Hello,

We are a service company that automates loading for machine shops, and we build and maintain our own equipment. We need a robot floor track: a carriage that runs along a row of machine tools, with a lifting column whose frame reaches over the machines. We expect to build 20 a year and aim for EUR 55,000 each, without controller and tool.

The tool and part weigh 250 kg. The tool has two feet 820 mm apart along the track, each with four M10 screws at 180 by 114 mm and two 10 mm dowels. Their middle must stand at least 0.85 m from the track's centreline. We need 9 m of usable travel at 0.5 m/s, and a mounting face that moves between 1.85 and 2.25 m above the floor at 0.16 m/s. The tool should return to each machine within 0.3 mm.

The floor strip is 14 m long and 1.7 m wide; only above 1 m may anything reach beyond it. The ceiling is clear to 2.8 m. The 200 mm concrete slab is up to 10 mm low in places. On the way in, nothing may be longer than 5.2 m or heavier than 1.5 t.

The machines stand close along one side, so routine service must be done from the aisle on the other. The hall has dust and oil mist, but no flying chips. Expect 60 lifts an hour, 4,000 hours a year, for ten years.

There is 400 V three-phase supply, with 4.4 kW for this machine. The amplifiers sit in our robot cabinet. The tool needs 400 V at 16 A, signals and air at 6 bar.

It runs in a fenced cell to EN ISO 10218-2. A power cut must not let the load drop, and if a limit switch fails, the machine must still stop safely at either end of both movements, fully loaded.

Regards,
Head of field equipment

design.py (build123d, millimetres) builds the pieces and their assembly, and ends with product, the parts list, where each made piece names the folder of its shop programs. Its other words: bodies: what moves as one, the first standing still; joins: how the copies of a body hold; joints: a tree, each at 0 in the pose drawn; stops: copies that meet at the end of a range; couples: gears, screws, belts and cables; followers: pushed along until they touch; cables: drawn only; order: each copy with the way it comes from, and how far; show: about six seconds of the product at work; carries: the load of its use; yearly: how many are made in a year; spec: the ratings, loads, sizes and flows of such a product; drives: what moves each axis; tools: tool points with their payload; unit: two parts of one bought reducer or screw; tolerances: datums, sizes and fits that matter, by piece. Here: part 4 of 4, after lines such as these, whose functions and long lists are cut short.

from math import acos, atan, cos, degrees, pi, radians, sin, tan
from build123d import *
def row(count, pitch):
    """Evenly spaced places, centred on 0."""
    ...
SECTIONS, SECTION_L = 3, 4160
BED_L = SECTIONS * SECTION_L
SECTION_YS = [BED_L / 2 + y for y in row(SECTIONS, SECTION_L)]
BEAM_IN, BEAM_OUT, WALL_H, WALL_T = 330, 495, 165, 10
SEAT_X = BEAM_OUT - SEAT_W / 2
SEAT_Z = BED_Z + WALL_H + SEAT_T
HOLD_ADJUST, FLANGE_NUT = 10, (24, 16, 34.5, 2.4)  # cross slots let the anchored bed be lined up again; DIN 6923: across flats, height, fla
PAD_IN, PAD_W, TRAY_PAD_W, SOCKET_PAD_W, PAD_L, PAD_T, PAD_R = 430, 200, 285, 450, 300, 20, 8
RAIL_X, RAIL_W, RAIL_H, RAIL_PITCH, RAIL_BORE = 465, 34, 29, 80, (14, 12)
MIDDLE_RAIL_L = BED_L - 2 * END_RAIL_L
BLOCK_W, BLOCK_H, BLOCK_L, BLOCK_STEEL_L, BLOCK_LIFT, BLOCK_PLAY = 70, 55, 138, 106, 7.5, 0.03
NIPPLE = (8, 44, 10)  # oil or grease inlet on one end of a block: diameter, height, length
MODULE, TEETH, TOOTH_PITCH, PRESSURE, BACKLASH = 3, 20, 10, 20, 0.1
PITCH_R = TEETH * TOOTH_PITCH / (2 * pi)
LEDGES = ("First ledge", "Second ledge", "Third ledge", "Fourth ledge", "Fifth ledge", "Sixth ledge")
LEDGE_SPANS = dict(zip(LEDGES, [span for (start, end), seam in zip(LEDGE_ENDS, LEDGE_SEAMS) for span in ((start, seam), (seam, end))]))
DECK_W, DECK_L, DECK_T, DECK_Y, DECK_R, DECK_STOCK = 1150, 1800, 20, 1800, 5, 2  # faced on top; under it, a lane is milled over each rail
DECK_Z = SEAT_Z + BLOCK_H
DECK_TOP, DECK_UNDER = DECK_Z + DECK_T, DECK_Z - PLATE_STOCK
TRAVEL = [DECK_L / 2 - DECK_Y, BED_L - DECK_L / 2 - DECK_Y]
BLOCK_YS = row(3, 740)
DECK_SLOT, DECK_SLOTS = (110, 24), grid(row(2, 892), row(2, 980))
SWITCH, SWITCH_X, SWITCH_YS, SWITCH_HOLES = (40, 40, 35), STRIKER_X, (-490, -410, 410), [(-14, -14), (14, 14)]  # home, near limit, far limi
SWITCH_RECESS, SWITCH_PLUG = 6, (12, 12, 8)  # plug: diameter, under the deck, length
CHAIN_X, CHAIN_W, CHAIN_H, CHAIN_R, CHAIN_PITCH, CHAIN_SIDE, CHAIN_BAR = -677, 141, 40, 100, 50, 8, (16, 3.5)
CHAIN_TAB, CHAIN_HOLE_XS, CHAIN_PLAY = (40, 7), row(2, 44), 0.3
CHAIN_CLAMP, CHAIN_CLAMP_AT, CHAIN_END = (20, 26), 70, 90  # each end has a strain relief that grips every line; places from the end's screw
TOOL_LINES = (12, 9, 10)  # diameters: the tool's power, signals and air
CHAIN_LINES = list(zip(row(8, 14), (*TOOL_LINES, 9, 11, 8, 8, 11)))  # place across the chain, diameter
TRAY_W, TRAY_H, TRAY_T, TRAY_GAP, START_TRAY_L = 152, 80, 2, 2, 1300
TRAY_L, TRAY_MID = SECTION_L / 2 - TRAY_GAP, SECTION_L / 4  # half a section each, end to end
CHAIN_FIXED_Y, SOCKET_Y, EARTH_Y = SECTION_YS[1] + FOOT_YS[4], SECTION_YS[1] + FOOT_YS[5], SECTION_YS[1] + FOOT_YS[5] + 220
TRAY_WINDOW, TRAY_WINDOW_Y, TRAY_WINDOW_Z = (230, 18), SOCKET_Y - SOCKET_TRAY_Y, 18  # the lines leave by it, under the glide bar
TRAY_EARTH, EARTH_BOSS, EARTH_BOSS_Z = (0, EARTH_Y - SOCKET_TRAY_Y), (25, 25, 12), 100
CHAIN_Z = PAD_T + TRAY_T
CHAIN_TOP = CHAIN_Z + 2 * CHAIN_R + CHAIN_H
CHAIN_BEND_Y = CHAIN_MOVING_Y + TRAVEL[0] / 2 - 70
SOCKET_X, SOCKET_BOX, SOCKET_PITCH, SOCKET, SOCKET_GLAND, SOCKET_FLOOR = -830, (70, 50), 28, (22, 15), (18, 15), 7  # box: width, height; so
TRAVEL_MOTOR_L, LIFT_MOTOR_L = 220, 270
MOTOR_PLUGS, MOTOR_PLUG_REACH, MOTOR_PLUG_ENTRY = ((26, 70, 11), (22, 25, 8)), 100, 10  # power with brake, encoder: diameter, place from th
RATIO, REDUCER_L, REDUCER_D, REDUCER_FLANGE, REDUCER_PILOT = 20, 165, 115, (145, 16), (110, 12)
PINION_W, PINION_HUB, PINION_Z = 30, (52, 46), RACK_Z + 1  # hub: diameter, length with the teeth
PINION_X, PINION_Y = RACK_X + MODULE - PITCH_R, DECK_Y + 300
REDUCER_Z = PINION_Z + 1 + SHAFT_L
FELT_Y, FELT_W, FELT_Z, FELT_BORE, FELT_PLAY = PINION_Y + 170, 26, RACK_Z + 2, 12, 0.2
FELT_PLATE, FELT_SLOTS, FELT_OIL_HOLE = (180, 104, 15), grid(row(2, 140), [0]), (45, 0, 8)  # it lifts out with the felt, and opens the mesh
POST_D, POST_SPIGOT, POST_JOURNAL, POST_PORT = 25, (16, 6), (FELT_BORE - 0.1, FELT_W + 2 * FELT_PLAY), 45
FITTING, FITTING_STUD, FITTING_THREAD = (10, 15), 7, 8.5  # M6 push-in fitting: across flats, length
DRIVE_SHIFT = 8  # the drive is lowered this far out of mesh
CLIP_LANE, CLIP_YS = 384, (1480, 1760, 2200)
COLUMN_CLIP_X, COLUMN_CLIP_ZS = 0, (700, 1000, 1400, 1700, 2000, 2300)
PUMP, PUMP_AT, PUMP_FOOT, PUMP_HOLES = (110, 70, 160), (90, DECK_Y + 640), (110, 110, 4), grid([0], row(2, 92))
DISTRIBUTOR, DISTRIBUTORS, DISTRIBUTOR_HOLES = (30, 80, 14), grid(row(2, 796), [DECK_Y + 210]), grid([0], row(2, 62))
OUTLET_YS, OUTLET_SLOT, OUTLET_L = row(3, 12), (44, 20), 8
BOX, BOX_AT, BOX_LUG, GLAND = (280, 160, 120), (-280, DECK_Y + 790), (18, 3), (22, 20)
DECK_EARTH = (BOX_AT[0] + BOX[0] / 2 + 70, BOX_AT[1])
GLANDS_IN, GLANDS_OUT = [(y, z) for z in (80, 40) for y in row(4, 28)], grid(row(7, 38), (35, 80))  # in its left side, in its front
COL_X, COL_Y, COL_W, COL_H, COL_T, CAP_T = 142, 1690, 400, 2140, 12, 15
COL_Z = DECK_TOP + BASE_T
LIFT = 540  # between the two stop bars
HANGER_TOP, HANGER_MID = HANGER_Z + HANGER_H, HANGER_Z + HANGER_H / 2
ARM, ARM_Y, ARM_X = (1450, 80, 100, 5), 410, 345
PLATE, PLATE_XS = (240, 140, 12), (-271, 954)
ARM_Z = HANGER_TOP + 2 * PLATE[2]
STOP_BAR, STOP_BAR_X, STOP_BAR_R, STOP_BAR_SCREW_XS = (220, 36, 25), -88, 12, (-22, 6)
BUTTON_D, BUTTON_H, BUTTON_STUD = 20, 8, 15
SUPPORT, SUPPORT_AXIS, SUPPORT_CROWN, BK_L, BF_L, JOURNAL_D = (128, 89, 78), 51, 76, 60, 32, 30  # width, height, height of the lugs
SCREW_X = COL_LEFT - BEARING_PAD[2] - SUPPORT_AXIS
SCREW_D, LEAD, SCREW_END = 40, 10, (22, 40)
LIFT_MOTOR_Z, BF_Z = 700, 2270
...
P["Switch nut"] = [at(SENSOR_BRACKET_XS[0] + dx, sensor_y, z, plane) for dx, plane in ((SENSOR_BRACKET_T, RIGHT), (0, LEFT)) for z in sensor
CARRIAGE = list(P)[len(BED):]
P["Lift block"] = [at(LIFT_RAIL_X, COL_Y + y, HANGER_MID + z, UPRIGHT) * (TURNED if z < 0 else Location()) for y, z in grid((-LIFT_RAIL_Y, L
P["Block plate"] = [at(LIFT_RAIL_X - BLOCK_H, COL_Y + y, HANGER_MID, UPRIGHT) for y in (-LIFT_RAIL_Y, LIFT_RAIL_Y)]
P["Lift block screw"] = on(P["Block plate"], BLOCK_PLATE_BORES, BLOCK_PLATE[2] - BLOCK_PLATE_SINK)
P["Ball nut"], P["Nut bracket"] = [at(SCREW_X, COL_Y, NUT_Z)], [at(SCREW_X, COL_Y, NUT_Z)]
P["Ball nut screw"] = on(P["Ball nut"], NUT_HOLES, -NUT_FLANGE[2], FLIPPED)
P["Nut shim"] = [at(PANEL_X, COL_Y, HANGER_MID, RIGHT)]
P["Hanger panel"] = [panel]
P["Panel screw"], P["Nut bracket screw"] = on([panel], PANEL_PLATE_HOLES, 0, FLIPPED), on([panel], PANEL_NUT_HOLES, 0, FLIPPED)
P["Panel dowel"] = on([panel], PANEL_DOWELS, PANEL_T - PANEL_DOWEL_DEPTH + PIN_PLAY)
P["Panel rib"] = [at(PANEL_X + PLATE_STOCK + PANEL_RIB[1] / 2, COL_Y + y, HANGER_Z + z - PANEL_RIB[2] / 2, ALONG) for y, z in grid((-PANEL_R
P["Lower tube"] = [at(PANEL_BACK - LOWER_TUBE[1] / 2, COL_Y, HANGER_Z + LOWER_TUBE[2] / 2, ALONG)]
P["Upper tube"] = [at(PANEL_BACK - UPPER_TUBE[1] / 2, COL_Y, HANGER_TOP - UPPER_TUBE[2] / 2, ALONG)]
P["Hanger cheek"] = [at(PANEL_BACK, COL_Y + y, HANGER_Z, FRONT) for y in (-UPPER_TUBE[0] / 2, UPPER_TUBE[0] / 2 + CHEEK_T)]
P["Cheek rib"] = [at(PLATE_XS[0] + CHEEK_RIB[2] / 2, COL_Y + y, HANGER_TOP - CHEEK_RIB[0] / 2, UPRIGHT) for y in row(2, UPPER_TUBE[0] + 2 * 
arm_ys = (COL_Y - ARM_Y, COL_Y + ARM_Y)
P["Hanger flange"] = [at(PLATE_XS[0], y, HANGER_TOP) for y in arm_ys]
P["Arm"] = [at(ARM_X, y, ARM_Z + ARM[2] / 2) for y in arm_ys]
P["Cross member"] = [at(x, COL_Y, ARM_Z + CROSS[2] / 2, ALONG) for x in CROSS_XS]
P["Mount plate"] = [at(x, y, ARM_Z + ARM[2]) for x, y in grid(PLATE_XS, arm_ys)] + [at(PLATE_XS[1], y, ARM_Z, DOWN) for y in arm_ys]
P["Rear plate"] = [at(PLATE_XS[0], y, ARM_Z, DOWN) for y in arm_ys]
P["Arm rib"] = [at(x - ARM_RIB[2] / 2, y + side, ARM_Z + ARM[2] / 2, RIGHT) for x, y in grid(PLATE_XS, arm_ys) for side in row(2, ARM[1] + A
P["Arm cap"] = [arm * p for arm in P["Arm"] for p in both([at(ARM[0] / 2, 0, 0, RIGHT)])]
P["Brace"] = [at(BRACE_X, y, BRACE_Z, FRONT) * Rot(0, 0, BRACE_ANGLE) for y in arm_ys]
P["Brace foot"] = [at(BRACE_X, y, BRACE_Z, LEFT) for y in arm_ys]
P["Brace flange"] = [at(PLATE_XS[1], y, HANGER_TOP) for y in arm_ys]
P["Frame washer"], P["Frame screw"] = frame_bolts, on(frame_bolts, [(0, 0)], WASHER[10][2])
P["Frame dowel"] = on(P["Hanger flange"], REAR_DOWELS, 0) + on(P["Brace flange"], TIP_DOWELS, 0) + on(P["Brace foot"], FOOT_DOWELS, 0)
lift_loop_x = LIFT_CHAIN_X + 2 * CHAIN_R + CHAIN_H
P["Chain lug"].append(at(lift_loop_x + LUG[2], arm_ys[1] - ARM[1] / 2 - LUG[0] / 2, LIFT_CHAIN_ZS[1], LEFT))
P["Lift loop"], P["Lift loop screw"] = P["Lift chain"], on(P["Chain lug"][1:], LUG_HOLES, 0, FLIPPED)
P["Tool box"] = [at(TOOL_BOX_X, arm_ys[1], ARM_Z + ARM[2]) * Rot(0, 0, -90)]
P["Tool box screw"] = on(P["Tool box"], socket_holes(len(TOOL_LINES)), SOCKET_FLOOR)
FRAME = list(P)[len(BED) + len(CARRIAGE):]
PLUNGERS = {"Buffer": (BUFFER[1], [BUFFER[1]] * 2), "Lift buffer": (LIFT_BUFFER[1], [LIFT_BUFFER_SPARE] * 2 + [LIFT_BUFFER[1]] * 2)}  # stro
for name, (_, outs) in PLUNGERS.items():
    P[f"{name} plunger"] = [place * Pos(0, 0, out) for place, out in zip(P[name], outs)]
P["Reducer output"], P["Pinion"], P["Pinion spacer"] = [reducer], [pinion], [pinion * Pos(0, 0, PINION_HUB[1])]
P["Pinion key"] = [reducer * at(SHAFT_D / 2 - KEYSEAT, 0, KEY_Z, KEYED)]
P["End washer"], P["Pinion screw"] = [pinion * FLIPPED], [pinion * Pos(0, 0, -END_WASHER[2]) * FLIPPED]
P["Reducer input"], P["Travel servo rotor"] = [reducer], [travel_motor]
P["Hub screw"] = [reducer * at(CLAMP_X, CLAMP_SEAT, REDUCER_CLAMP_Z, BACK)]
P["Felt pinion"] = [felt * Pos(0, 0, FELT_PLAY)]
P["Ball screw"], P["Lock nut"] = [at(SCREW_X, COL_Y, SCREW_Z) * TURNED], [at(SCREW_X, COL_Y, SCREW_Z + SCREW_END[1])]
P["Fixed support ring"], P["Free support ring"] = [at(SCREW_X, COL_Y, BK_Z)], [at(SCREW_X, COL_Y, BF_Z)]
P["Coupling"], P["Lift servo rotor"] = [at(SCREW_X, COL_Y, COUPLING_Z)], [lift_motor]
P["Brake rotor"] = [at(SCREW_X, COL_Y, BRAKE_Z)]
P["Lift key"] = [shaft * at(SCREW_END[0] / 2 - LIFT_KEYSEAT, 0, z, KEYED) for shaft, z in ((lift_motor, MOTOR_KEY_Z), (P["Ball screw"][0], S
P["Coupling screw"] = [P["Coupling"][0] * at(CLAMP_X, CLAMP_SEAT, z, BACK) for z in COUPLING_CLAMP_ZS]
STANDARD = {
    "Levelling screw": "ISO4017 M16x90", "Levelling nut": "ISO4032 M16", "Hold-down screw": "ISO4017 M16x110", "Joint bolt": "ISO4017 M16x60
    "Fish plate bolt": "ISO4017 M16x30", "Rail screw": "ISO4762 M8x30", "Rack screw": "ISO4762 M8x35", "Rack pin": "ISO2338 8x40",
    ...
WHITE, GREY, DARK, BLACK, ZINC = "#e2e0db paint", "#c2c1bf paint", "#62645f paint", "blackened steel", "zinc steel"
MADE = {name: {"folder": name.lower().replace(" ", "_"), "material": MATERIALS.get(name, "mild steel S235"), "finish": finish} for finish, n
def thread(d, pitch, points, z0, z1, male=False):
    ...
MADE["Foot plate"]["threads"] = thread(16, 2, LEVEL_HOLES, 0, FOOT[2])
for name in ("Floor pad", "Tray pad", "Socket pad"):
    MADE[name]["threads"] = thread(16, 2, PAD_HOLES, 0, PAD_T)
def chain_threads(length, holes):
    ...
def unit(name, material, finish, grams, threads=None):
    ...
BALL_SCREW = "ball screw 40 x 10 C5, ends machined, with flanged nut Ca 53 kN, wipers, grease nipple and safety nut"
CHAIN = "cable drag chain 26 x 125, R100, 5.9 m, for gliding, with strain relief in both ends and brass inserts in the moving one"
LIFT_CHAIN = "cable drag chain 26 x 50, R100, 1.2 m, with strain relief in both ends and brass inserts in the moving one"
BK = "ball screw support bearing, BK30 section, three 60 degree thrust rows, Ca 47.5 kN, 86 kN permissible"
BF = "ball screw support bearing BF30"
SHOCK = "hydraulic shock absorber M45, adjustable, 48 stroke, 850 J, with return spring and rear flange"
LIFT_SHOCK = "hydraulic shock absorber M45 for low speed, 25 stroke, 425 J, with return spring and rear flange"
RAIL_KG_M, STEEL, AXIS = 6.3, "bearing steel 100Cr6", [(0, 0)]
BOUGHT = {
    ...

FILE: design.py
    "Ball screw": unit(BALL_SCREW, STEEL, "steel", 13700, thread(JOURNAL_D, 1.5, AXIS, SCREW_END[1], SCREW_END[1] + LOCK_NUT[1] + 2, True)),
    "Ball nut": unit(BALL_SCREW, STEEL, "steel", 1900),
    "Fixed support": unit(BK, "steel C45", BLACK, 3600), "Fixed support ring": unit(BK, STEEL, "steel", 480),
    "Free support": unit(BF, "steel C45", BLACK, 2000), "Free support ring": unit(BF, STEEL, "steel", 220),
    "Lock nut": unit("precision lock nut RN30, M30 x 1.5", "steel C45", BLACK, 170, thread(JOURNAL_D, 1.5, AXIS, 0, LOCK_NUT[1])),
    "Buffer": unit(SHOCK, "steel C45", BLACK, 1350), "Buffer plunger": unit(SHOCK, "steel C45", "steel", 250),
    "Lift buffer": unit(LIFT_SHOCK, "steel C45", BLACK, 1150), "Lift buffer plunger": unit(LIFT_SHOCK, "steel C45", "steel", 220),
    "Hold-down nut": unit("flange nut DIN 6923 M16", "bolt steel 23MnB4", "zinc steel", 45, thread(16, 2, AXIS, 0, FLANGE_NUT[1])),
    "Rest button": unit("hardened rest button 20 x 8, M6 stud", "steel C45", BLACK, 22, thread(6, 1, AXIS, 0, -BUTTON_STUD, True)),
    "Travel switch": unit("inductive proximity switch 40 x 40, 24 V, 10 mm range", "PBT-GF30", "black plastic", 150),
    "Lift switch": unit("inductive proximity switch M12 x 1, 24 V, 4 mm range", "brass C360", "nickel", 30, thread(SENSOR_D, 1, AXIS, 0, SENSOR_L, True)),
    "Switch nut": unit("sensor nut M12 x 1", "brass C360", "nickel", 4, thread(SENSOR_D, 1, AXIS, 0, 4)),
    "Drag chain": unit(CHAIN, "PA6-GF30", "black plastic", 6800),
    "Chain loop": unit(CHAIN, "PA6-GF30", "black plastic", 1200, chain_threads(CHAIN_RUNS[1], CHAIN_HOLE_XS)),
    "Lift chain": unit(LIFT_CHAIN, "PA6-GF30", "black plastic", 650),
    "Lift loop": unit(LIFT_CHAIN, "PA6-GF30", "black plastic", 450, chain_threads(LIFT_CHAIN_RUNS[1], LIFT_CHAIN_HOLES)),
    "Socket box": unit("connector housing IP65 with seven keyed sockets 400 V 16 A, an air coupling and glands", "aluminium A380", "grey paint", 1000),
    "Tool box": unit("connector housing IP65 with two keyed sockets 400 V 16 A, an air coupling and glands", "aluminium A380", "grey paint", 450),
    "Junction box": unit("junction box IP65 280 x 160 x 120 with terminals, earth bar, glands and air unions", "steel DC01", GREY, 3200),
    "Oil pump": unit("electric oil pump 24 V 15 W, 0.6 l, with low-oil switch", "PA6", "black plastic", 1900),
    "Oil distributor": unit("oil metering distributor, 4 outlets", "aluminium 6061-T6", "black paint", 120),
    "Oil fitting": unit("push-in fitting M6 for 4 mm oil tube", "brass C360", "nickel", 6, thread(6, 1, AXIS, 0, -FITTING_STUD, True)),
    "Cable clip": unit("screw-on cable holder 50 x 36 with strap", "PA6", "black plastic", 6),
    "Grommet": unit("push-in cable grommet for a 110 x 24 slot", "rubber NBR", "black rubber", 20),
    "Stop dowel": unit("hardened dowel pin ISO 8734 12 x 36", STEEL, "steel", 32),
    "Felt washer": unit("wide washer 6.4 x 24 x 1.6", "steel DC01", "zinc steel", 5),
    "Splice key": unit("parallel key DIN 6885 E 12 x 8 x 125", "steel C45", "steel", 92),
    "Pinion key": unit("parallel key DIN 6885 A 10 x 8 x 40", "steel C45", "steel", 24),
    "Lift key": unit("parallel key DIN 6885 A 6 x 6 x 25", "steel C45", "steel", 7),
    **{name: {"bought": size} for name, size in STANDARD.items()},
}


def N(*pieces, where=lambda p: True):
    """The copies of these pieces, by name."""
    return [f"{piece}-{k}" for piece in pieces for k, place in enumerate(P[piece], 1) if where(place.position)]


SPOT = {f"{piece}-{k}": place.position for piece, places in P.items() for k, place in enumerate(places, 1)}


def joined(how, copies, *hosts):
    """Each copy with the nearest one of each list of hosts."""
    return [[copy, min(group, key=lambda host: (SPOT[host] - SPOT[copy]).length), how] for copy in copies for group in hosts]


def right(p):
    return p.X > 0


def left(p):
    return p.X < 0


def near(p):
    return p.Y < COL_Y


def far(p):
    return p.Y > COL_Y


def under_deck(p):
    return p.Z < DECK_TOP


def low(p):
    return p.Z < HANGER_MID


def high(p):
    return p.Z > HANGER_MID


WALLS, ENDS = ("Beam wall", "Middle wall"), ("End plate", "Joint plate")
inner_walls = [N(*WALLS, where=lambda p: side(p) and abs(p.X) < SEAT_X) for side in (left, right)]
outer_walls = [N(*WALLS, where=lambda p: side(p) and abs(p.X) > SEAT_X) for side in (left, right)]


def inside_section(k):
    return lambda p: abs(p.Y - SECTION_YS[k]) < SECTION_L / 2


# All welds are MAG. Their beads aren't drawn; bed sections, column, hanger, frame and braces are stress relieved at 580 C before they are milled, which has no step of its own
# Dowels are m6 in H7 and the key is P9: a light drive fit that only locates, with a blind hole or a mating piece to keep each in; listed as pressed
# Socket screws are class 12.9, save the frame's, which are 8.8 and tightened to 45 N m, half of what their threads bear
# These, and those in turning pieces and in the felt post, are set with thread locker, which isn't listed
JOINS = [
    *joined("weld", N(*WALLS), N("Beam bottom")),
    *joined("weld", N(*SEATS), sum(inner_walls, []), sum(outer_walls, [])),
    *[[a, b, "weld"] for bars in (list(SEATS), LEDGES) for first, second in zip(bars[::2], bars[1::2]) for a, b in zip(N(first), N(second))],
    *joined("weld", N("Cross rib", "Trough floor"), *inner_walls),
    *joined("weld", N(*LEDGES), inner_walls[1]),
    *joined("weld", N(*ENDS), *outer_walls, *inner_walls, N("Trough floor")),
    *joined("weld", N("Foot plate", "Foot gusset", "Side pad", "Stop plate", "Stop gusset", "Earth boss"), outer_walls[0] + outer_walls[1]),
    *joined("weld", N("Foot gusset"), N("Foot plate")),
    *joined("weld", N("Stop gusset"), N("Stop plate")),
    *joined("press", N("Rack pin"), N("Rack")),
    *[[pin, f"{name}-1", "press"] for name, (start, end) in LEDGE_SPANS.items() for pin in N("Rack pin", where=lambda p: start < p.Y < end)],
    *joined("press", N("Rail plug", where=lambda p: abs(p.Y - BED_L / 2) < MIDDLE_RAIL_L / 2), N("Middle rail")),
    *joined("press", N("Rail plug", where=lambda p: abs(p.Y - BED_L / 2) > MIDDLE_RAIL_L / 2), N("End rail")),
    *joined("press", N("Lift rail plug"), N("Lift rail")),
    *joined("press", N("Grommet"), N("Deck")),
    *joined("weld", N("Guard end"), N("Guard pan"), N("Guard skirt")),
    *joined("press", N("Pinion key"), N("Reducer output")),
    ["Lift key-1", "Lift servo rotor-1", "press"], ["Lift key-2", "Ball screw-1", "press"], ["Lift key-3", "Ball screw-1", "press"],
    *joined("clamp", N("Reducer input"), N("Travel servo rotor")),
    *joined("clamp", N("Coupling"), N("Lift servo rotor"), N("Ball screw")),
    *joined("press", N("Free support ring", "Brake rotor"), N("Ball screw")),
    *joined("press", N("Column dowel", "Striker dowel"), N("Deck")),
    *joined("weld", N("Front wall", "Back wall", "Side wall", "Rail wall", "Long gusset", "Side gusset", "Small gusset"), N("Column base")),
    *joined("weld", N("Front wall", "Back wall"), N("Side wall"), N("Rail wall"), N("Column cap")),
    *joined("weld", N("Side wall", "Rail wall"), N("Column cap")),
    *joined("weld", N("Diaphragm"), N("Rail wall"), N("Front wall"), N("Back wall")),
    *joined("weld", N("Rail pad", "Fixed bearing pad", "Free bearing pad", "Motor pad", "Buffer shelf"), N("Rail wall")),
    ["Chain lug-1", "Back wall-1", "weld"], ["Chain lug-2", "Arm-2", "weld"],
    *joined("weld", N("Long gusset"), N("Rail pad")),
    *joined("weld", N("Side gusset"), N("Side wall")),
    *joined("weld", N("Small gusset"), N("Front wall", "Back wall")),
    *joined("weld", N("Panel rib", "Lower tube", "Upper tube"), N("Hanger panel")),
    *joined("weld", N("Hanger cheek"), N("Lower tube"), N("Upper tube"), N("Hanger flange")),
    *joined("weld", N("Cheek rib"), N("Hanger cheek")),
    *joined("weld", N("Hanger flange"), N("Upper tube")),
    *joined("press", N("Panel dowel"), N("Block plate")),
    *joined("weld", N("Cross member"), N("Arm")[:1], N("Arm")[1:]),
    *joined("weld", N("Mount plate", "Rear plate", "Arm rib", "Arm cap"), N("Arm")),
    *joined("weld", N("Brace foot", "Brace flange"), N("Brace")),
    *joined("press", N("Frame dowel"), N("Hanger flange", "Brace flange", "Brace foot")),
]

X, Y, Z = (1, 0, 0), (0, 1, 0), (0, 0, 1)
NX, NY, NZ = (-1, 0, 0), (0, -1, 0), (0, 0, -1)


def put(copies, way=None, travel=100):
    copies = N(copies) if isinstance(copies, str) else copies
    return {"put": copies, "from": way, "travel": travel} if way else {"put": copies}


def section_steps(k):
    here = inside_section(k)

    def of(*pieces, side=lambda p: True):
        return N(*pieces, where=lambda p: here(p) and side(p))

    steps = [
        put(of("Beam bottom")), put(of(*WALLS), Z, 200), put(of("Cross rib"), Z, 200), put(of("Trough floor"), Z, 200),
        *[put(of(*list(SEATS)[half::2]), Z) for half in (0, 1)], *[put(of(name), NX) for name in LEDGES],
        put(of(*ENDS, side=lambda p: p.Y < SECTION_YS[k]), NY), put(of(*ENDS, side=lambda p: p.Y > SECTION_YS[k]), Y),
        put(of("Foot plate", "Side pad", side=right), X), put(of("Foot plate", "Side pad", side=left), NX), put(of("Foot gusset"), Z, 150),
        put(of("Stop plate", "Earth boss"), NX), put(of("Stop gusset"), NX), put(of("Levelling nut"), Z), put(of("Levelling screw"), Z, 150),
        put(of("Splice key"), Y), put(of("Key screw"), Y),
    ]
    return [{"group": f"section {k + 1}", "steps": [step for step in steps if step["put"]]}, put([f"@section {k + 1}"], Z, 400)]


def glide_tray_steps(tray):
    def of(piece, side=lambda p: True):
        return N(piece, where=lambda p: abs(p.Y - SPOT[tray].Y) < TRAY_L / 2 and side(p))

    steps = [put([tray]), put(of("Glide bar"), Z), put(of("Glide screw", lambda p: p.X < CHAIN_X), NX), put(of("Glide screw", lambda p: p.X > CHAIN_X), X), put(of("Tray earth screw"), Z), put(of("Tray earth nut"), NZ)]
    return [{"group": tray.lower(), "steps": [step for step in steps if step["put"]]}, put([f"@{tray.lower()}"], Z, 150)]


def buffer(name, k):
    return [f"{name}-{k}", f"{name} plunger-{k}"]


ORDER = [
    put(N("Floor pad", "Tray pad", "Socket pad")),
    *[step for k in range(SECTIONS) for step in section_steps(k)],
    put("Joint bolt", NY), put("Joint nut", Y),
    put(N("Fish plate", where=right), X), put(N("Fish plate", where=left), NX), put(N("Fish plate bolt", where=right), X), put(N("Fish plate bolt", where=left), NX),

    put("Hold-down nut", Z), put("Hold-down screw", Z, 150),
    put("End rail", Z), put("Middle rail", Z), put("Rail screw", Z, 60), put("Rail plug", Z, 20),
    *[put([rack], NX, 60) for rack in N("Rack")], put("Rack screw", Z), put("Rack pin", Z),
    *[step for k, side, way in ((1, near, Y), (2, far, NY)) for step in (put(buffer("Buffer", k), way), {"put": N("Buffer screw", where=side), "path": [[0, 240 * way[1], 0], [0, 0, 300]]})], put("Switch cam", Z), put("Cam screw", Z),
    put("Bed earth screw", NX, 40), put(N("Start tray", "Chain tray"), Z, 150), *[step for tray in N("Socket tray", "Glide tray") for step in glide_tray_steps(tray)], put("Tray screw", Z), put("Socket box", Z), put("Socket screw", Z),
    put(N("Drag chain", "Chain loop"), Z, 300), put("Chain foot screw", Z, 60),
    put("Guide block", NY, DECK_Y + DECK_L / 2),
    {"group": "deck", "steps": [put("Deck"), put("Striker", NZ), put("Striker screw", Z), put("Striker dowel", Z, 40), put("Travel switch", NZ), put("Switch screw", NZ), put("Chain arm", NZ), put("Chain arm screw", NZ),
        put(N("Cable clip", where=under_deck), NZ), put(N("Clip screw", where=under_deck), NZ), put("Grommet", Z)]},
    put(["@deck"], Z, 200), put("Block screw", Z, 60), put("Chain head screw", Z, 60),
    {"group": "column", "steps": [
        put("Column base"), put("Rail wall", Z), put("Diaphragm", X, 400), put("Front wall", NY), put("Back wall", Y), put("Side wall", X), put("Column cap", Z),
        put(N("Rail pad", "Fixed bearing pad", "Free bearing pad", "Motor pad"), NX), put("Buffer shelf", NX), put(N("Chain lug")[:1], Y), put(N("Long gusset", "Side gusset", "Small gusset"), Z, 400)]},
    put(["@column"], Z, 200), put("Column screw", Z), put("Column dowel", Z, 40),
    put("Lift rail", NX), put("Lift rail screw", NX), put("Lift rail plug", NX, 20), put("Lift block", Z, 1100), put("Block plate", NX), put("Lift block screw", NX),
    *[put(buffer("Lift buffer", k), NX, 200) for k in range(1, 5)], put(N("Lift buffer screw", where=low), Z, 200), put(N("Lift buffer screw", where=high), NZ, 200),
    {"group": "lift screw", "steps": [
        put(N("Ball screw", "Ball nut")), put("Nut bracket", Z, 1000), put("Ball nut screw", NZ, 60),
        put(N("Fixed support", "Fixed support ring"), NZ, 150), put("Lock nut", NZ), put(N("Free support", "Free support ring"), Z, 200), put(N("Lift key")[1:], NX, 30), put("Coupling", NZ), put(N("Coupling screw")[1:], Y, 50)]},
    put(["@lift screw"], NX, 200), put("Support screw", NX), put(N("Motor plate")[:1], NX, 200), put(N("Motor plate")[1:], Z, 200), put("Motor plate screw", NX, 150),
    put(N("Screw brake", "Brake rotor"), Z, 200), put("Brake screw", Z),
    {"group": "lift servo", "steps": [put(N("Lift servo case", "Lift servo rotor")), put(N("Lift key")[:1], NX, 30)]},
    {"put": ["@lift servo"], "path": [[0, 0, -65], [-400, 0, 0]]}, {"put": N("Lift servo screw"), "path": [[0, 0, -LIFT_MOTOR_L - 25], [-400, 0, 0]]}, put(N("Coupling screw")[:1], Y, 300),
    put(N("Stop dowel", where=near), NY, 50), put(N("Stop dowel", where=far), Y, 50),
    *[step for k, (way, side) in enumerate(((Z, NY), (NZ, NY), (Z, Y), (NZ, Y)), 1) for step in (
        {"group": f"stop {k}", "steps": [put([f"Stop bar-{k}"]), put([f"Rest button-{k}"], way)]}, put([f"@stop {k}"], side))],
    put(N("Stop bar screw", where=near), NY), put(N("Stop bar screw", where=far), Y),
    *[step for k in (1, 2) for step in (
        {"group": f"switch {k}", "steps": [put([f"Sensor bracket-{k}"]), put([f"Lift switch-{k}"], X), put([f"Switch nut-{k}"], X), put([f"Switch nut-{k + 2}"], NX)]}, put([f"@switch {k}"], Y, 300))],
    put("Sensor bracket screw", Y), put(N("Cable clip", where=lambda p: not under_deck(p)), Y), put(N("Clip screw", where=lambda p: not under_deck(p)), Y),
    {"group": "hanger", "steps": [put("Hanger panel"), put("Panel rib", X), put(N("Lower tube", "Upper tube"), NX), put(N("Hanger cheek", where=near), NY), put(N("Hanger cheek", where=far), Y),
        put(N("Cheek rib", where=near), NY), put(N("Cheek rib", where=far), Y), put("Hanger flange", Z)]},
    put("Panel dowel", NX), put(["@hanger"], NX, 200), put("Panel screw", NX), put("Nut shim", Z, 300), put("Nut bracket screw", NX),
    {"group": "frame", "steps": [
        put("Arm"), put("Cross member", Z), put(N("Mount plate", where=lambda p: p.Z > ARM_Z), Z), put(N("Mount plate", "Rear plate", where=lambda p: p.Z <= ARM_Z), NZ),
        put(N("Arm rib")[::2], NY, 50), put(N("Arm rib")[1::2], Y, 50), put(N("Arm cap", where=right), X), put(N("Arm cap", where=left), NX), put(N("Chain lug")[1:], NY)]},
    put(["@frame"], Z, 1000),
    *[step for name, side, way in (("near brace", near, NY), ("far brace", far, Y)) for step in (
        {"group": name, "steps": [put(N("Brace", where=side)), put(N("Brace foot", where=side), NX), put(N("Brace flange", where=side), Z)]}, put([f"@{name}"], way, 200))],
    *[put(N(piece, where=test), way, 40) for piece in ("Frame washer", "Frame screw") for test, way in ((high, NZ), (low, X))],
    {"put": N("Frame dowel", where=lambda p: high(p) and left(p)), "path": [[0, 0, -45], [-300, 0, 0]]}, put(N("Frame dowel", where=right), NZ, 200), put(N("Frame dowel", where=low), X, 200),
    put(N("Lift chain", "Lift loop"), NZ, 800), put("Lug screw", X, 40), put("Lug nut", NX, 30), put("Lift loop screw", X, 40), put("Tool box", Z), put("Tool box screw", Z),
    {"group": "travel drive", "steps": [
        put("Drive plate"), put("Drive cup", Z, 150), put("Cup screw", Z), put(N("Reducer case", "Reducer input", "Reducer output"), Z, 200), put("Reducer screw", NZ),
        put("Pinion spacer", NZ), put("Pinion key", X, 30), put("Pinion", NZ), put("End washer", NZ), put("Pinion screw", NZ),
        put(N("Travel servo case", "Travel servo rotor"), Z), put("Travel servo screw", Z), put("Hub screw", Y)]},
    {"put": ["@travel drive"], "path": [[-DRIVE_SHIFT, 0, 0], [0, 0, 300]]}, put("Drive washer", Z, 30), put("Drive screw", Z, 60),
    put("Push block", Z), put("Push block screw", Z), put("Push nut", NX), put("Push screw", NX),
    {"group": "oiler", "steps": [put("Felt plate"), put("Felt post", NZ), put("Post screw", Z), put("Oil fitting", X, 40), put("Felt pinion", NZ), put("Felt washer", NZ), put("Felt screw", NZ)]},
    {"put": ["@oiler"], "path": [[-DRIVE_SHIFT, 0, 0], [0, 0, 200]]}, put("Felt plate washer", Z, 30), put("Felt plate screw", Z, 60),
    *[step for k, (way, run) in enumerate(((NY, -1300), (Y, 600)), 1) for step in (
        {"group": f"guard {k}", "steps": [put([f"Guard pan-{k}", f"Guard skirt-{k}"]), put([f"Guard end-{k}"], way)]}, {"put": [f"@guard {k}"], "path": [[0, run, 0], [0, 0, 300]]})],
    put("Guard screw", Z),
    put(N("Oil pump", "Oil distributor", "Junction box"), Z, 200), put(N("Box screw", "Distributor screw", "Deck earth screw"), Z, 60),
]


def cable(d, finish, *points, body="carriage"):
    """Each point is a place and a heading, on the carriage unless it names its body."""
    return {"d": d, "finish": finish, "through": [[body, *map(list, p)] if len(p) == 2 else [p[0], *map(list, p[1:])] for p in points]}


POWER, SIGNAL, CONTROL, EARTH, OIL, AIR = "orange rubber", "green rubber", "black rubber", "yellow rubber", "white plastic", "blue plastic"
TOOL_FINISHES = (POWER, CONTROL, AIR)
chain_low, chain_high, BEND = CHAIN_Z + CHAIN_H / 2, CHAIN_TOP - CHAIN_H / 2, 45
box_front, box_left = BOX_AT[1] - BOX[1] / 2 - GLAND[1], BOX_AT[0] - BOX[0] / 2 - GLAND[1]
socket_reach, socket_z = SOCKET_BOX[0] / 2 + SOCKET_GLAND[1], PAD_T + TRAY_WINDOW_Z


def chain_cable(k, finish):
    """From the socket box through the tray's window, the chain and its two strain reliefs, and over the deck's edge to the junction box."""
    (across, d), (gland_y, gland_z) = CHAIN_LINES[k], GLANDS_IN[k]
    x, y, gy, gz = CHAIN_X + across, SOCKET_Y + row(len(CHAIN_LINES), SOCKET_PITCH)[k], BOX_AT[1] + gland_y, DECK_TOP + gland_z
    return cable(d, finish, ("bed", (SOCKET_X + socket_reach, y, socket_z), X), ("bed", (x - BEND, y, socket_z), X), ("bed", (x, y - BEND, socket_z), NY),
                 ("bed", (x, CHAIN_FIXED_Y + CHAIN_END, chain_low), NY), ("bed", (x, CHAIN_FIXED_Y, chain_low), NY), ((x, CHAIN_BEND_Y, chain_low), NY),
                 ((x, CHAIN_BEND_Y - CHAIN_R, chain_low + CHAIN_R), Z), ((x, CHAIN_BEND_Y, chain_high), Y), ((x, gy - BEND, chain_high), Y),
                 ((x, gy, chain_high + BEND), Z), ((x, gy, gz - BEND), Z), ((x + BEND, gy, gz), X), ((box_left, gy, gz), X))


def from_box(k):
    x, z = GLANDS_OUT[k]
    return [((BOX_AT[0] + x, box_front - run, DECK_TOP + z), NY) for run in (0, 15)]


def switch_cable(k):
    """Down through the grommet, then straight to the far switch, or forward through the left holders."""
    y, slot_x, slot_y, lane, z = DECK_Y + SWITCH_YS[k], DECK_SLOTS[1][0], DECK_Y + DECK_SLOTS[1][1] + 25 * (1 - k), 18 - CLIP_LANE - 8 * k, DECK_UNDER - 22
    gland, plug_x, plug_z = GLANDS_OUT[4 - 2 * k], SWITCH_X + SWITCH[0] / 2 + SWITCH_PLUG[2], DECK_Z - SWITCH_PLUG[1]
    run = [((slot_x + 28, slot_y, z + 3), X), ((lane, slot_y - 45, z), NY), ((lane, y + 45, z), NY), ((lane - 60, y, plug_z - 5), NX)]
    if y > DECK_Y:
        run = [((slot_x - 15, slot_y - 20, plug_z - 4), (-0.6, -0.8, 0)), ((plug_x + 15, y, plug_z), NX)]
    return cable(5, CONTROL, *from_box(4 - 2 * k), (((slot_x + BOX_AT[0] + gland[0]) / 2 + 5, slot_y + 5, DECK_TOP + 42), NX), ((slot_x, slot_y, DECK_TOP + 5), NZ), ((slot_x, slot_y, DECK_Z + 2), NZ),
                 *run, ((plug_x, y, plug_z), NX))


def lift_motor_cable(k, finish):
    _, back, d = MOTOR_PLUGS[k]
    x, z = SCREW_X - MOTOR_PLUG_REACH, LIFT_MOTOR_Z - LIFT_MOTOR_L + back
    return cable(d, finish, *from_box(1 + 2 * k), ((x - 95 + 15 * k, COL_Y + 90, z - 15), NY), ((x - 10, COL_Y, z), X), ((x + MOTOR_PLUG_ENTRY, COL_Y, z), X))


RISER_XS, RISER_Y = [COLUMN_CLIP_X + x for x in (-22, -16.5, -11, -2, 9, 19)], col_back + STOP_BAR[2] + 6.5  # side by side in the column's holders, clear of the stop bars


def up_column(k, gland):
    x = RISER_XS[k]
    return [*from_box(gland), ((x - 40 + 6 * k, RISER_Y + 130, COL_Z + 130), (0.3, -1, 0.6)), ((x, RISER_Y, COLUMN_CLIP_ZS[0] - 40), Z)]


def lift_switch_cable(k):
    z = sensor_zs[k]
    return cable(5, CONTROL, *up_column(k, 5 + 2 * k), ((RISER_XS[k], RISER_Y, z - 120), Z), ((sensor_face + SENSOR_L + 15, sensor_y, z), NX), ((sensor_face + SENSOR_L, sensor_y, z), NX))


def tool_line(k, gland):
    """Up the column, down through the lift chain and its two strain reliefs, and over to the sockets on the arm."""
    (across, d), (fixed_z, moving_z) = LIFT_CHAIN_LINES[k], (z + CHAIN_END for z in LIFT_CHAIN_ZS)
    x, y, fixed_x, moving_x = RISER_XS[3 + k], LIFT_CHAIN_Y + across, LIFT_CHAIN_X + CHAIN_H / 2, lift_loop_x - CHAIN_H / 2
    top, gx, gz = COLUMN_CLIP_ZS[-1] + 20, TOOL_BOX_X + row(len(TOOL_LINES), SOCKET_PITCH)[k], ARM_Z + ARM[2] + TRAY_WINDOW_Z
    on_frame = [((fixed_x, y, LIFT_CHAIN_BEND_Z), NZ), ((fixed_x + CHAIN_R, y, LIFT_CHAIN_BEND_Z - CHAIN_R), X), ((moving_x, y, LIFT_CHAIN_BEND_Z), Z), ((moving_x, y, moving_z), Z),
                (((moving_x + gx) / 2, y, moving_z + 65), X), ((gx, y + 20, gz + 25), (0.2, 0.7, -0.7)), ((gx, arm_ys[1] - socket_reach, gz), Y)]
    return cable(d, TOOL_FINISHES[k], *up_column(3 + k, gland), ((x, RISER_Y, top), Z), (((x + fixed_x) / 2, (RISER_Y + y) / 2, top + 55 - 8 * k), (fixed_x - x, y - RISER_Y, 0)),
                 ((fixed_x, y, top), NZ), ((fixed_x, y, LIFT_CHAIN_ZS[0]), NZ), *[("frame", *point) for point in on_frame])


def brake_cable():
    """Up the column, and round its corner to the brake on the screw."""
    y, z = COL_Y + BRAKE[0] / 2 + BRAKE_OUTLET[2], BRAKE_Z + BRAKE_OUTLET[1]
    return cable(5, CONTROL, *up_column(2, 6), ((RISER_XS[2], RISER_Y, COLUMN_CLIP_ZS[-1] + 20), Z), ((SCREW_X + BEND, RISER_Y, z), NX), ((SCREW_X, RISER_Y - BEND, z), NY), ((SCREW_X, y, z), NY))


def travel_motor_cable(k, gland, finish):
    _, back, d = MOTOR_PLUGS[k]
    x, z = PINION_X - MOTOR_PLUG_REACH, REDUCER_Z + REDUCER_L + TRAVEL_MOTOR_L - back
    return cable(d, finish, *from_box(gland), ((x - 170 + 25 * k, PINION_Y + 130, z - 110), (0.5, -0.7, 0.5)), ((x - 15, PINION_Y, z), X), ((x + MOTOR_PLUG_ENTRY, PINION_Y, z), X))


def block_line(place, k):
    """From a distributor down to the inlet of one of the three blocks on its side."""
    x, start = place[0], place[1] + OUTLET_YS[k]
    way = 1 if BLOCK_YS[k] > 0 else -1
    rail_x, y, z = RAIL_X if x > 0 else -RAIL_X, DECK_Y + BLOCK_YS[k] - way * (BLOCK_L / 2 + NIPPLE[2]), SEAT_Z + NIPPLE[1]
    run = [((x, start + way * 25, z), (0, way, 0)), ((x, y - way * 130, z), (0, way, 0))] if BLOCK_YS[k] else [(((x + rail_x) / 2, start - 35, z), (rail_x - x, -80, 0))]
    return cable(4, OIL, ((x, start, DECK_TOP - OUTLET_L), NZ), *run, ((rail_x, y - way * 10, z), (0, way, 0)), ((rail_x, y, z), (0, way, 0)))


def oil_main(place):
    (x, y), way, z = place, 1 if place[0] > 0 else -1, DECK_TOP + DISTRIBUTOR[2] / 2
    return cable(4, OIL, ((pump_x + way * (PUMP[0] / 2 + PUMP_PORT_L), pump_y, DECK_TOP + PUMP_OUTLET[1]), (way, 0, 0)), ((x, y + 130, z), NY), ((x, y + DISTRIBUTOR[1] / 2, z), NY))


pump_x, pump_y = PUMP_AT
felt_line_x, oil_top = PINION_X + FELT_OIL_HOLE[0], DECK_TOP + DISTRIBUTOR[2] + OUTLET_L
# Rails: the controller's cabinet (left out) gives each servo 400 V three-phase from its own amplifier behind a 10 A breaker, 6 A rated and 9 A at the limit,
# and 24 V DC behind a 4 A fuse. Each motor's orange cable (4 x 1.5 and 2 x 0.75 mm2) carries its phases, its earth and its 24 V 1 A brake; each green one (4 pairs) an
# absolute encoder at 5 V. A black one (12 x 0.5 mm2) carries 24 V to the pump (0.7 A) and brings the low-oil, home and four limit switches to the controller.
# Two of its cores, behind a 2 A fuse of their own, feed the brake on the lift screw's upper end (1.5 A), so that each of the lift's brakes can be tested alone.
# The tool has an orange cable (5 x 2.5 mm2, 400 V behind a 16 A breaker), a black one (12 x 0.5 mm2, 24 V and signals) and a blue hose (air at 6 bar).
# All eight run from the socket box through the drag chain to the junction box, and the tool's three on through the lift chain to the tool box.
# A limit switch, or the cell's stop buttons and gate, make both amplifiers brake to a stand, and then cut their torque and drop the brakes. The carriage and the frame
# can crush, so the track runs only inside that fenced cell, and the frame is lowered onto its bars before anyone works under it or takes its motor off.
# Yellow straps (4 mm2) earth the tray, the bed and the carriage on bare faces, and the milled, bolted joints earth the other sections and the column;
# the tool cable's earth core earths the frame through the tool box's screws.
# White lines carry oil to the six travel blocks and the felt pinion, whose line has slack to lift it out; the lift's blocks and nut are greased by hand.
CABLES = [
    *[chain_cable(k, finish) for k, finish in enumerate((*TOOL_FINISHES, CONTROL, POWER, SIGNAL, SIGNAL, POWER))],
    travel_motor_cable(0, 10, POWER), travel_motor_cable(1, 13, SIGNAL), lift_motor_cable(0, POWER), lift_motor_cable(1, SIGNAL),
    *[switch_cable(k) for k in range(3)], *[lift_switch_cable(k) for k in range(2)], *[tool_line(k, gland) for k, gland in enumerate((8, 9, 11))], brake_cable(),
    cable(6, CONTROL, *from_box(12), ((-110, pump_y, DECK_TOP + 45), X), ((pump_x - PUMP[0] / 2 - PUMP_PORT_L, pump_y, DECK_TOP + PUMP_PLUG[1]), X)),
    cable(4, EARTH, ((BOX_AT[0] + BOX[0] / 2, BOX_AT[1], DECK_TOP + 25), X), ((DECK_EARTH[0] - 5, DECK_EARTH[1], DECK_TOP + 2.5), X)),
    cable(4, EARTH, ((SOCKET_X + 20, SOCKET_Y + len(CHAIN_LINES) * SOCKET_PITCH / 2 + 20, socket_z), Y), ((CHAIN_X - TRAY_W / 2 - 5, EARTH_Y, PAD_T - 5), X), ((CHAIN_X - 4, EARTH_Y, PAD_T - 3), X), body="bed"),
    cable(4, EARTH, ((CHAIN_X + 4, EARTH_Y, PAD_T - 3), X), ((CHAIN_X + TRAY_W / 2 + 5, EARTH_Y, PAD_T - 5), X), ((-BEAM_OUT - EARTH_BOSS[2] - 3, EARTH_Y, EARTH_BOSS_Z - 5), Z), body="bed"),
    *[oil_main(place) for place in DISTRIBUTORS], *[block_line(place, k) for place in DISTRIBUTORS for k in range(3)],
    cable(4, OIL, ((*DISTRIBUTORS[1], oil_top), Z), ((DISTRIBUTORS[1][0] - 10, DISTRIBUTORS[1][1] + 40, oil_top + 25), Y), ((felt_line_x + 60, FELT_Y + 110, oil_top + 10), NX), ((felt_line_x, FELT_Y + 35, oil_top + 30), NY),
          ((felt_line_x, FELT_Y, oil_top), NZ), ((felt_line_x, FELT_Y, FELT_Z + POST_PORT + 16), NZ), ((PINION_X + POST_D / 2 + FITTING[1], FELT_Y, FELT_Z + POST_PORT), NX)),
]

# The amplifiers limit the travel's motor to 14 N m, which keeps the reducer under its 260 N m, and the lift's to 20 N m.
MOTOR_RATED, MOTOR_PEAK, MOTOR_RPM = 9.5, 14, 3000  # N m, N m, rpm
LIFT_RATED, LIFT_PEAK, LIFT_RPM = 15, 20, 960
PAYLOAD = 250
TRAVEL_GAIN, LIFT_GAIN = RATIO * 0.9 / PITCH_R * 1000, 2 * pi * 0.9 / LEAD * 1000  # newtons for each N m of the motor
TOOL_POINT = [PLATE_XS[1], COL_Y, ARM_Z + ARM[2] + PLATE[2]]
PLUNGER_SLIDES = [(f"{name.lower()} {k}", name, k, place, [-out, stroke - out]) for name, (stroke, outs) in PLUNGERS.items() for k, (place, out) in enumerate(zip(P[name], outs), 1)]

product = {
    "name": "Robot floor track with lifting column",
    "yearly": 20,
    "pieces": {**MADE, **BOUGHT},

    "bodies": {
        "bed": N(*BED), "carriage": [copy for copy in N(*CARRIAGE) if copy != "Chain lug-2"], "frame": [*N(*FRAME), "Chain lug-2"],
        "pinion": N("Reducer output", "Pinion", "Pinion spacer", "Pinion key", "End washer", "Pinion screw"),
        "travel rotor": N("Reducer input", "Travel servo rotor", "Hub screw"), "felt pinion": N("Felt pinion"),
        "lift screw": N("Ball screw", "Lock nut", "Fixed support ring", "Free support ring", "Coupling", "Coupling screw", "Lift key", "Lift servo rotor", "Brake rotor"),
        **{slide: [f"{name} plunger-{k}"] for slide, name, k, _, _ in PLUNGER_SLIDES},
    },
    "joins": JOINS,
    "tolerances": {"together": [["Deck", "Column base"], ["Deck", "Striker"]]},
    # The slides' ranges run from stop to stop; in use the limit switches end the travel 160 and the lift 40 short of each stop
    "joints": [
        {"name": "travel", "type": "slide", "on": "bed", "moves": "carriage", "at": [0, DECK_Y, DECK_Z], "axis": Y, "range": TRAVEL},
        {"name": "lift", "type": "slide", "on": "carriage", "moves": "frame", "at": [SCREW_X, COL_Y, NUT_Z], "axis": Z, "range": [0, LIFT]},
        {"name": "pinion", "type": "hinge", "on": "carriage", "moves": "pinion", "at": [PINION_X, PINION_Y, PINION_Z], "axis": Z},
        {"name": "travel rotor", "type": "hinge", "on": "carriage", "moves": "travel rotor", "at": [PINION_X, PINION_Y, REDUCER_Z + REDUCER_L], "axis": Z},
        {"name": "felt pinion", "type": "hinge", "on": "carriage", "moves": "felt pinion", "at": [PINION_X, FELT_Y, FELT_Z], "axis": Z},
        {"name": "lift screw", "type": "hinge", "on": "carriage", "moves": "lift screw", "at": [SCREW_X, COL_Y, BK_Z], "axis": Z},
        *[{"name": slide, "type": "slide", "on": "bed" if name == "Buffer" else "carriage", "moves": slide, "at": list(place.position), "axis": [round(v) for v in place.z_axis.direction], "range": span} for slide, name, _, place, span in PLUNGER_SLIDES],
    ],
    "followers": [{"joint": slide, "between": [f"{name} plunger-{k}", "Striker-1" if name == "Buffer" else "Nut bracket-1"], "toward": 1} for slide, name, k, _, _ in PLUNGER_SLIDES],
    "couples": [
        {"follows": "pinion", "drive": "travel", "ratio": -degrees(1 / PITCH_R), "between": ["Pinion-1", "Rack-2"], "unit": True},
        {"follows": "felt pinion", "drive": "travel", "ratio": -degrees(1 / PITCH_R), "between": ["Felt pinion-1", "Rack-2"], "unit": True},
        {"follows": "travel rotor", "drive": "pinion", "ratio": RATIO, "between": ["Reducer input-1", "Reducer output-1"], "unit": True},
        {"follows": "lift screw", "drive": "lift", "ratio": -360 / LEAD, "between": ["Ball screw-1", "Ball nut-1"], "unit": True},
    ],
    "stops": [
        {"joint": "travel", "at": TRAVEL[0], "between": ["Striker-1", "Buffer-1"]}, {"joint": "travel", "at": TRAVEL[1], "between": ["Striker-1", "Buffer-2"]},
        {"joint": "lift", "at": 0, "between": ["Hanger panel-1", "Rest button-1"]}, {"joint": "lift", "at": LIFT, "between": ["Hanger panel-1", "Rest button-2"]},
        *[{"joint": slide, "at": end, "between": buffer(name, k)} for slide, name, k, _, span in PLUNGER_SLIDES for end in span],
    ],
    "drives": [
        {"joint": "travel", "by": ["Travel servo case-1", "Travel servo rotor-1"], "rated": round(MOTOR_RATED * TRAVEL_GAIN), "peak": round(MOTOR_PEAK * TRAVEL_GAIN), "speed": MOTOR_RPM / 60 / RATIO * TEETH * TOOTH_PITCH, "brake": True},
        {"joint": "lift", "by": ["Lift servo case-1", "Lift servo rotor-1"], "rated": round(LIFT_RATED * LIFT_GAIN), "peak": round(LIFT_PEAK * LIFT_GAIN), "speed": LIFT_RPM / 60 * LEAD, "brake": True},
    ],
    # The user's tool bridges both tip plates, and its point lies midway between them; one plate is named
    "tools": [{"on": "Mount plate-3", "at": TOOL_POINT, "payload_kg": PAYLOAD}],
    "cables": CABLES,
    # The pads lie loose until the bed is level and straight; the floor is then drilled through them. The anchors belong to the site and are left out, as are the packing plates and longer screws for a low floor
    "order": ORDER,
    "carries": [{"on": ["Mount plate-3", "Mount plate-4"], "newtons": PAYLOAD * 9.81}],
    "show": [{"move": {"lift": LIFT - 50}, "seconds": 1}, {"move": {"travel": 4800}, "seconds": 2}, {"move": {"lift": 60}, "seconds": 0.8}, {"move": {"lift": 400}, "seconds": 0.7}, {"move": {"travel": 0, "lift": 0}, "seconds": 2}],
    "spec": {"grams": 250 * BED_L + 1250000, "volts": 400, "watts": 4400},
}
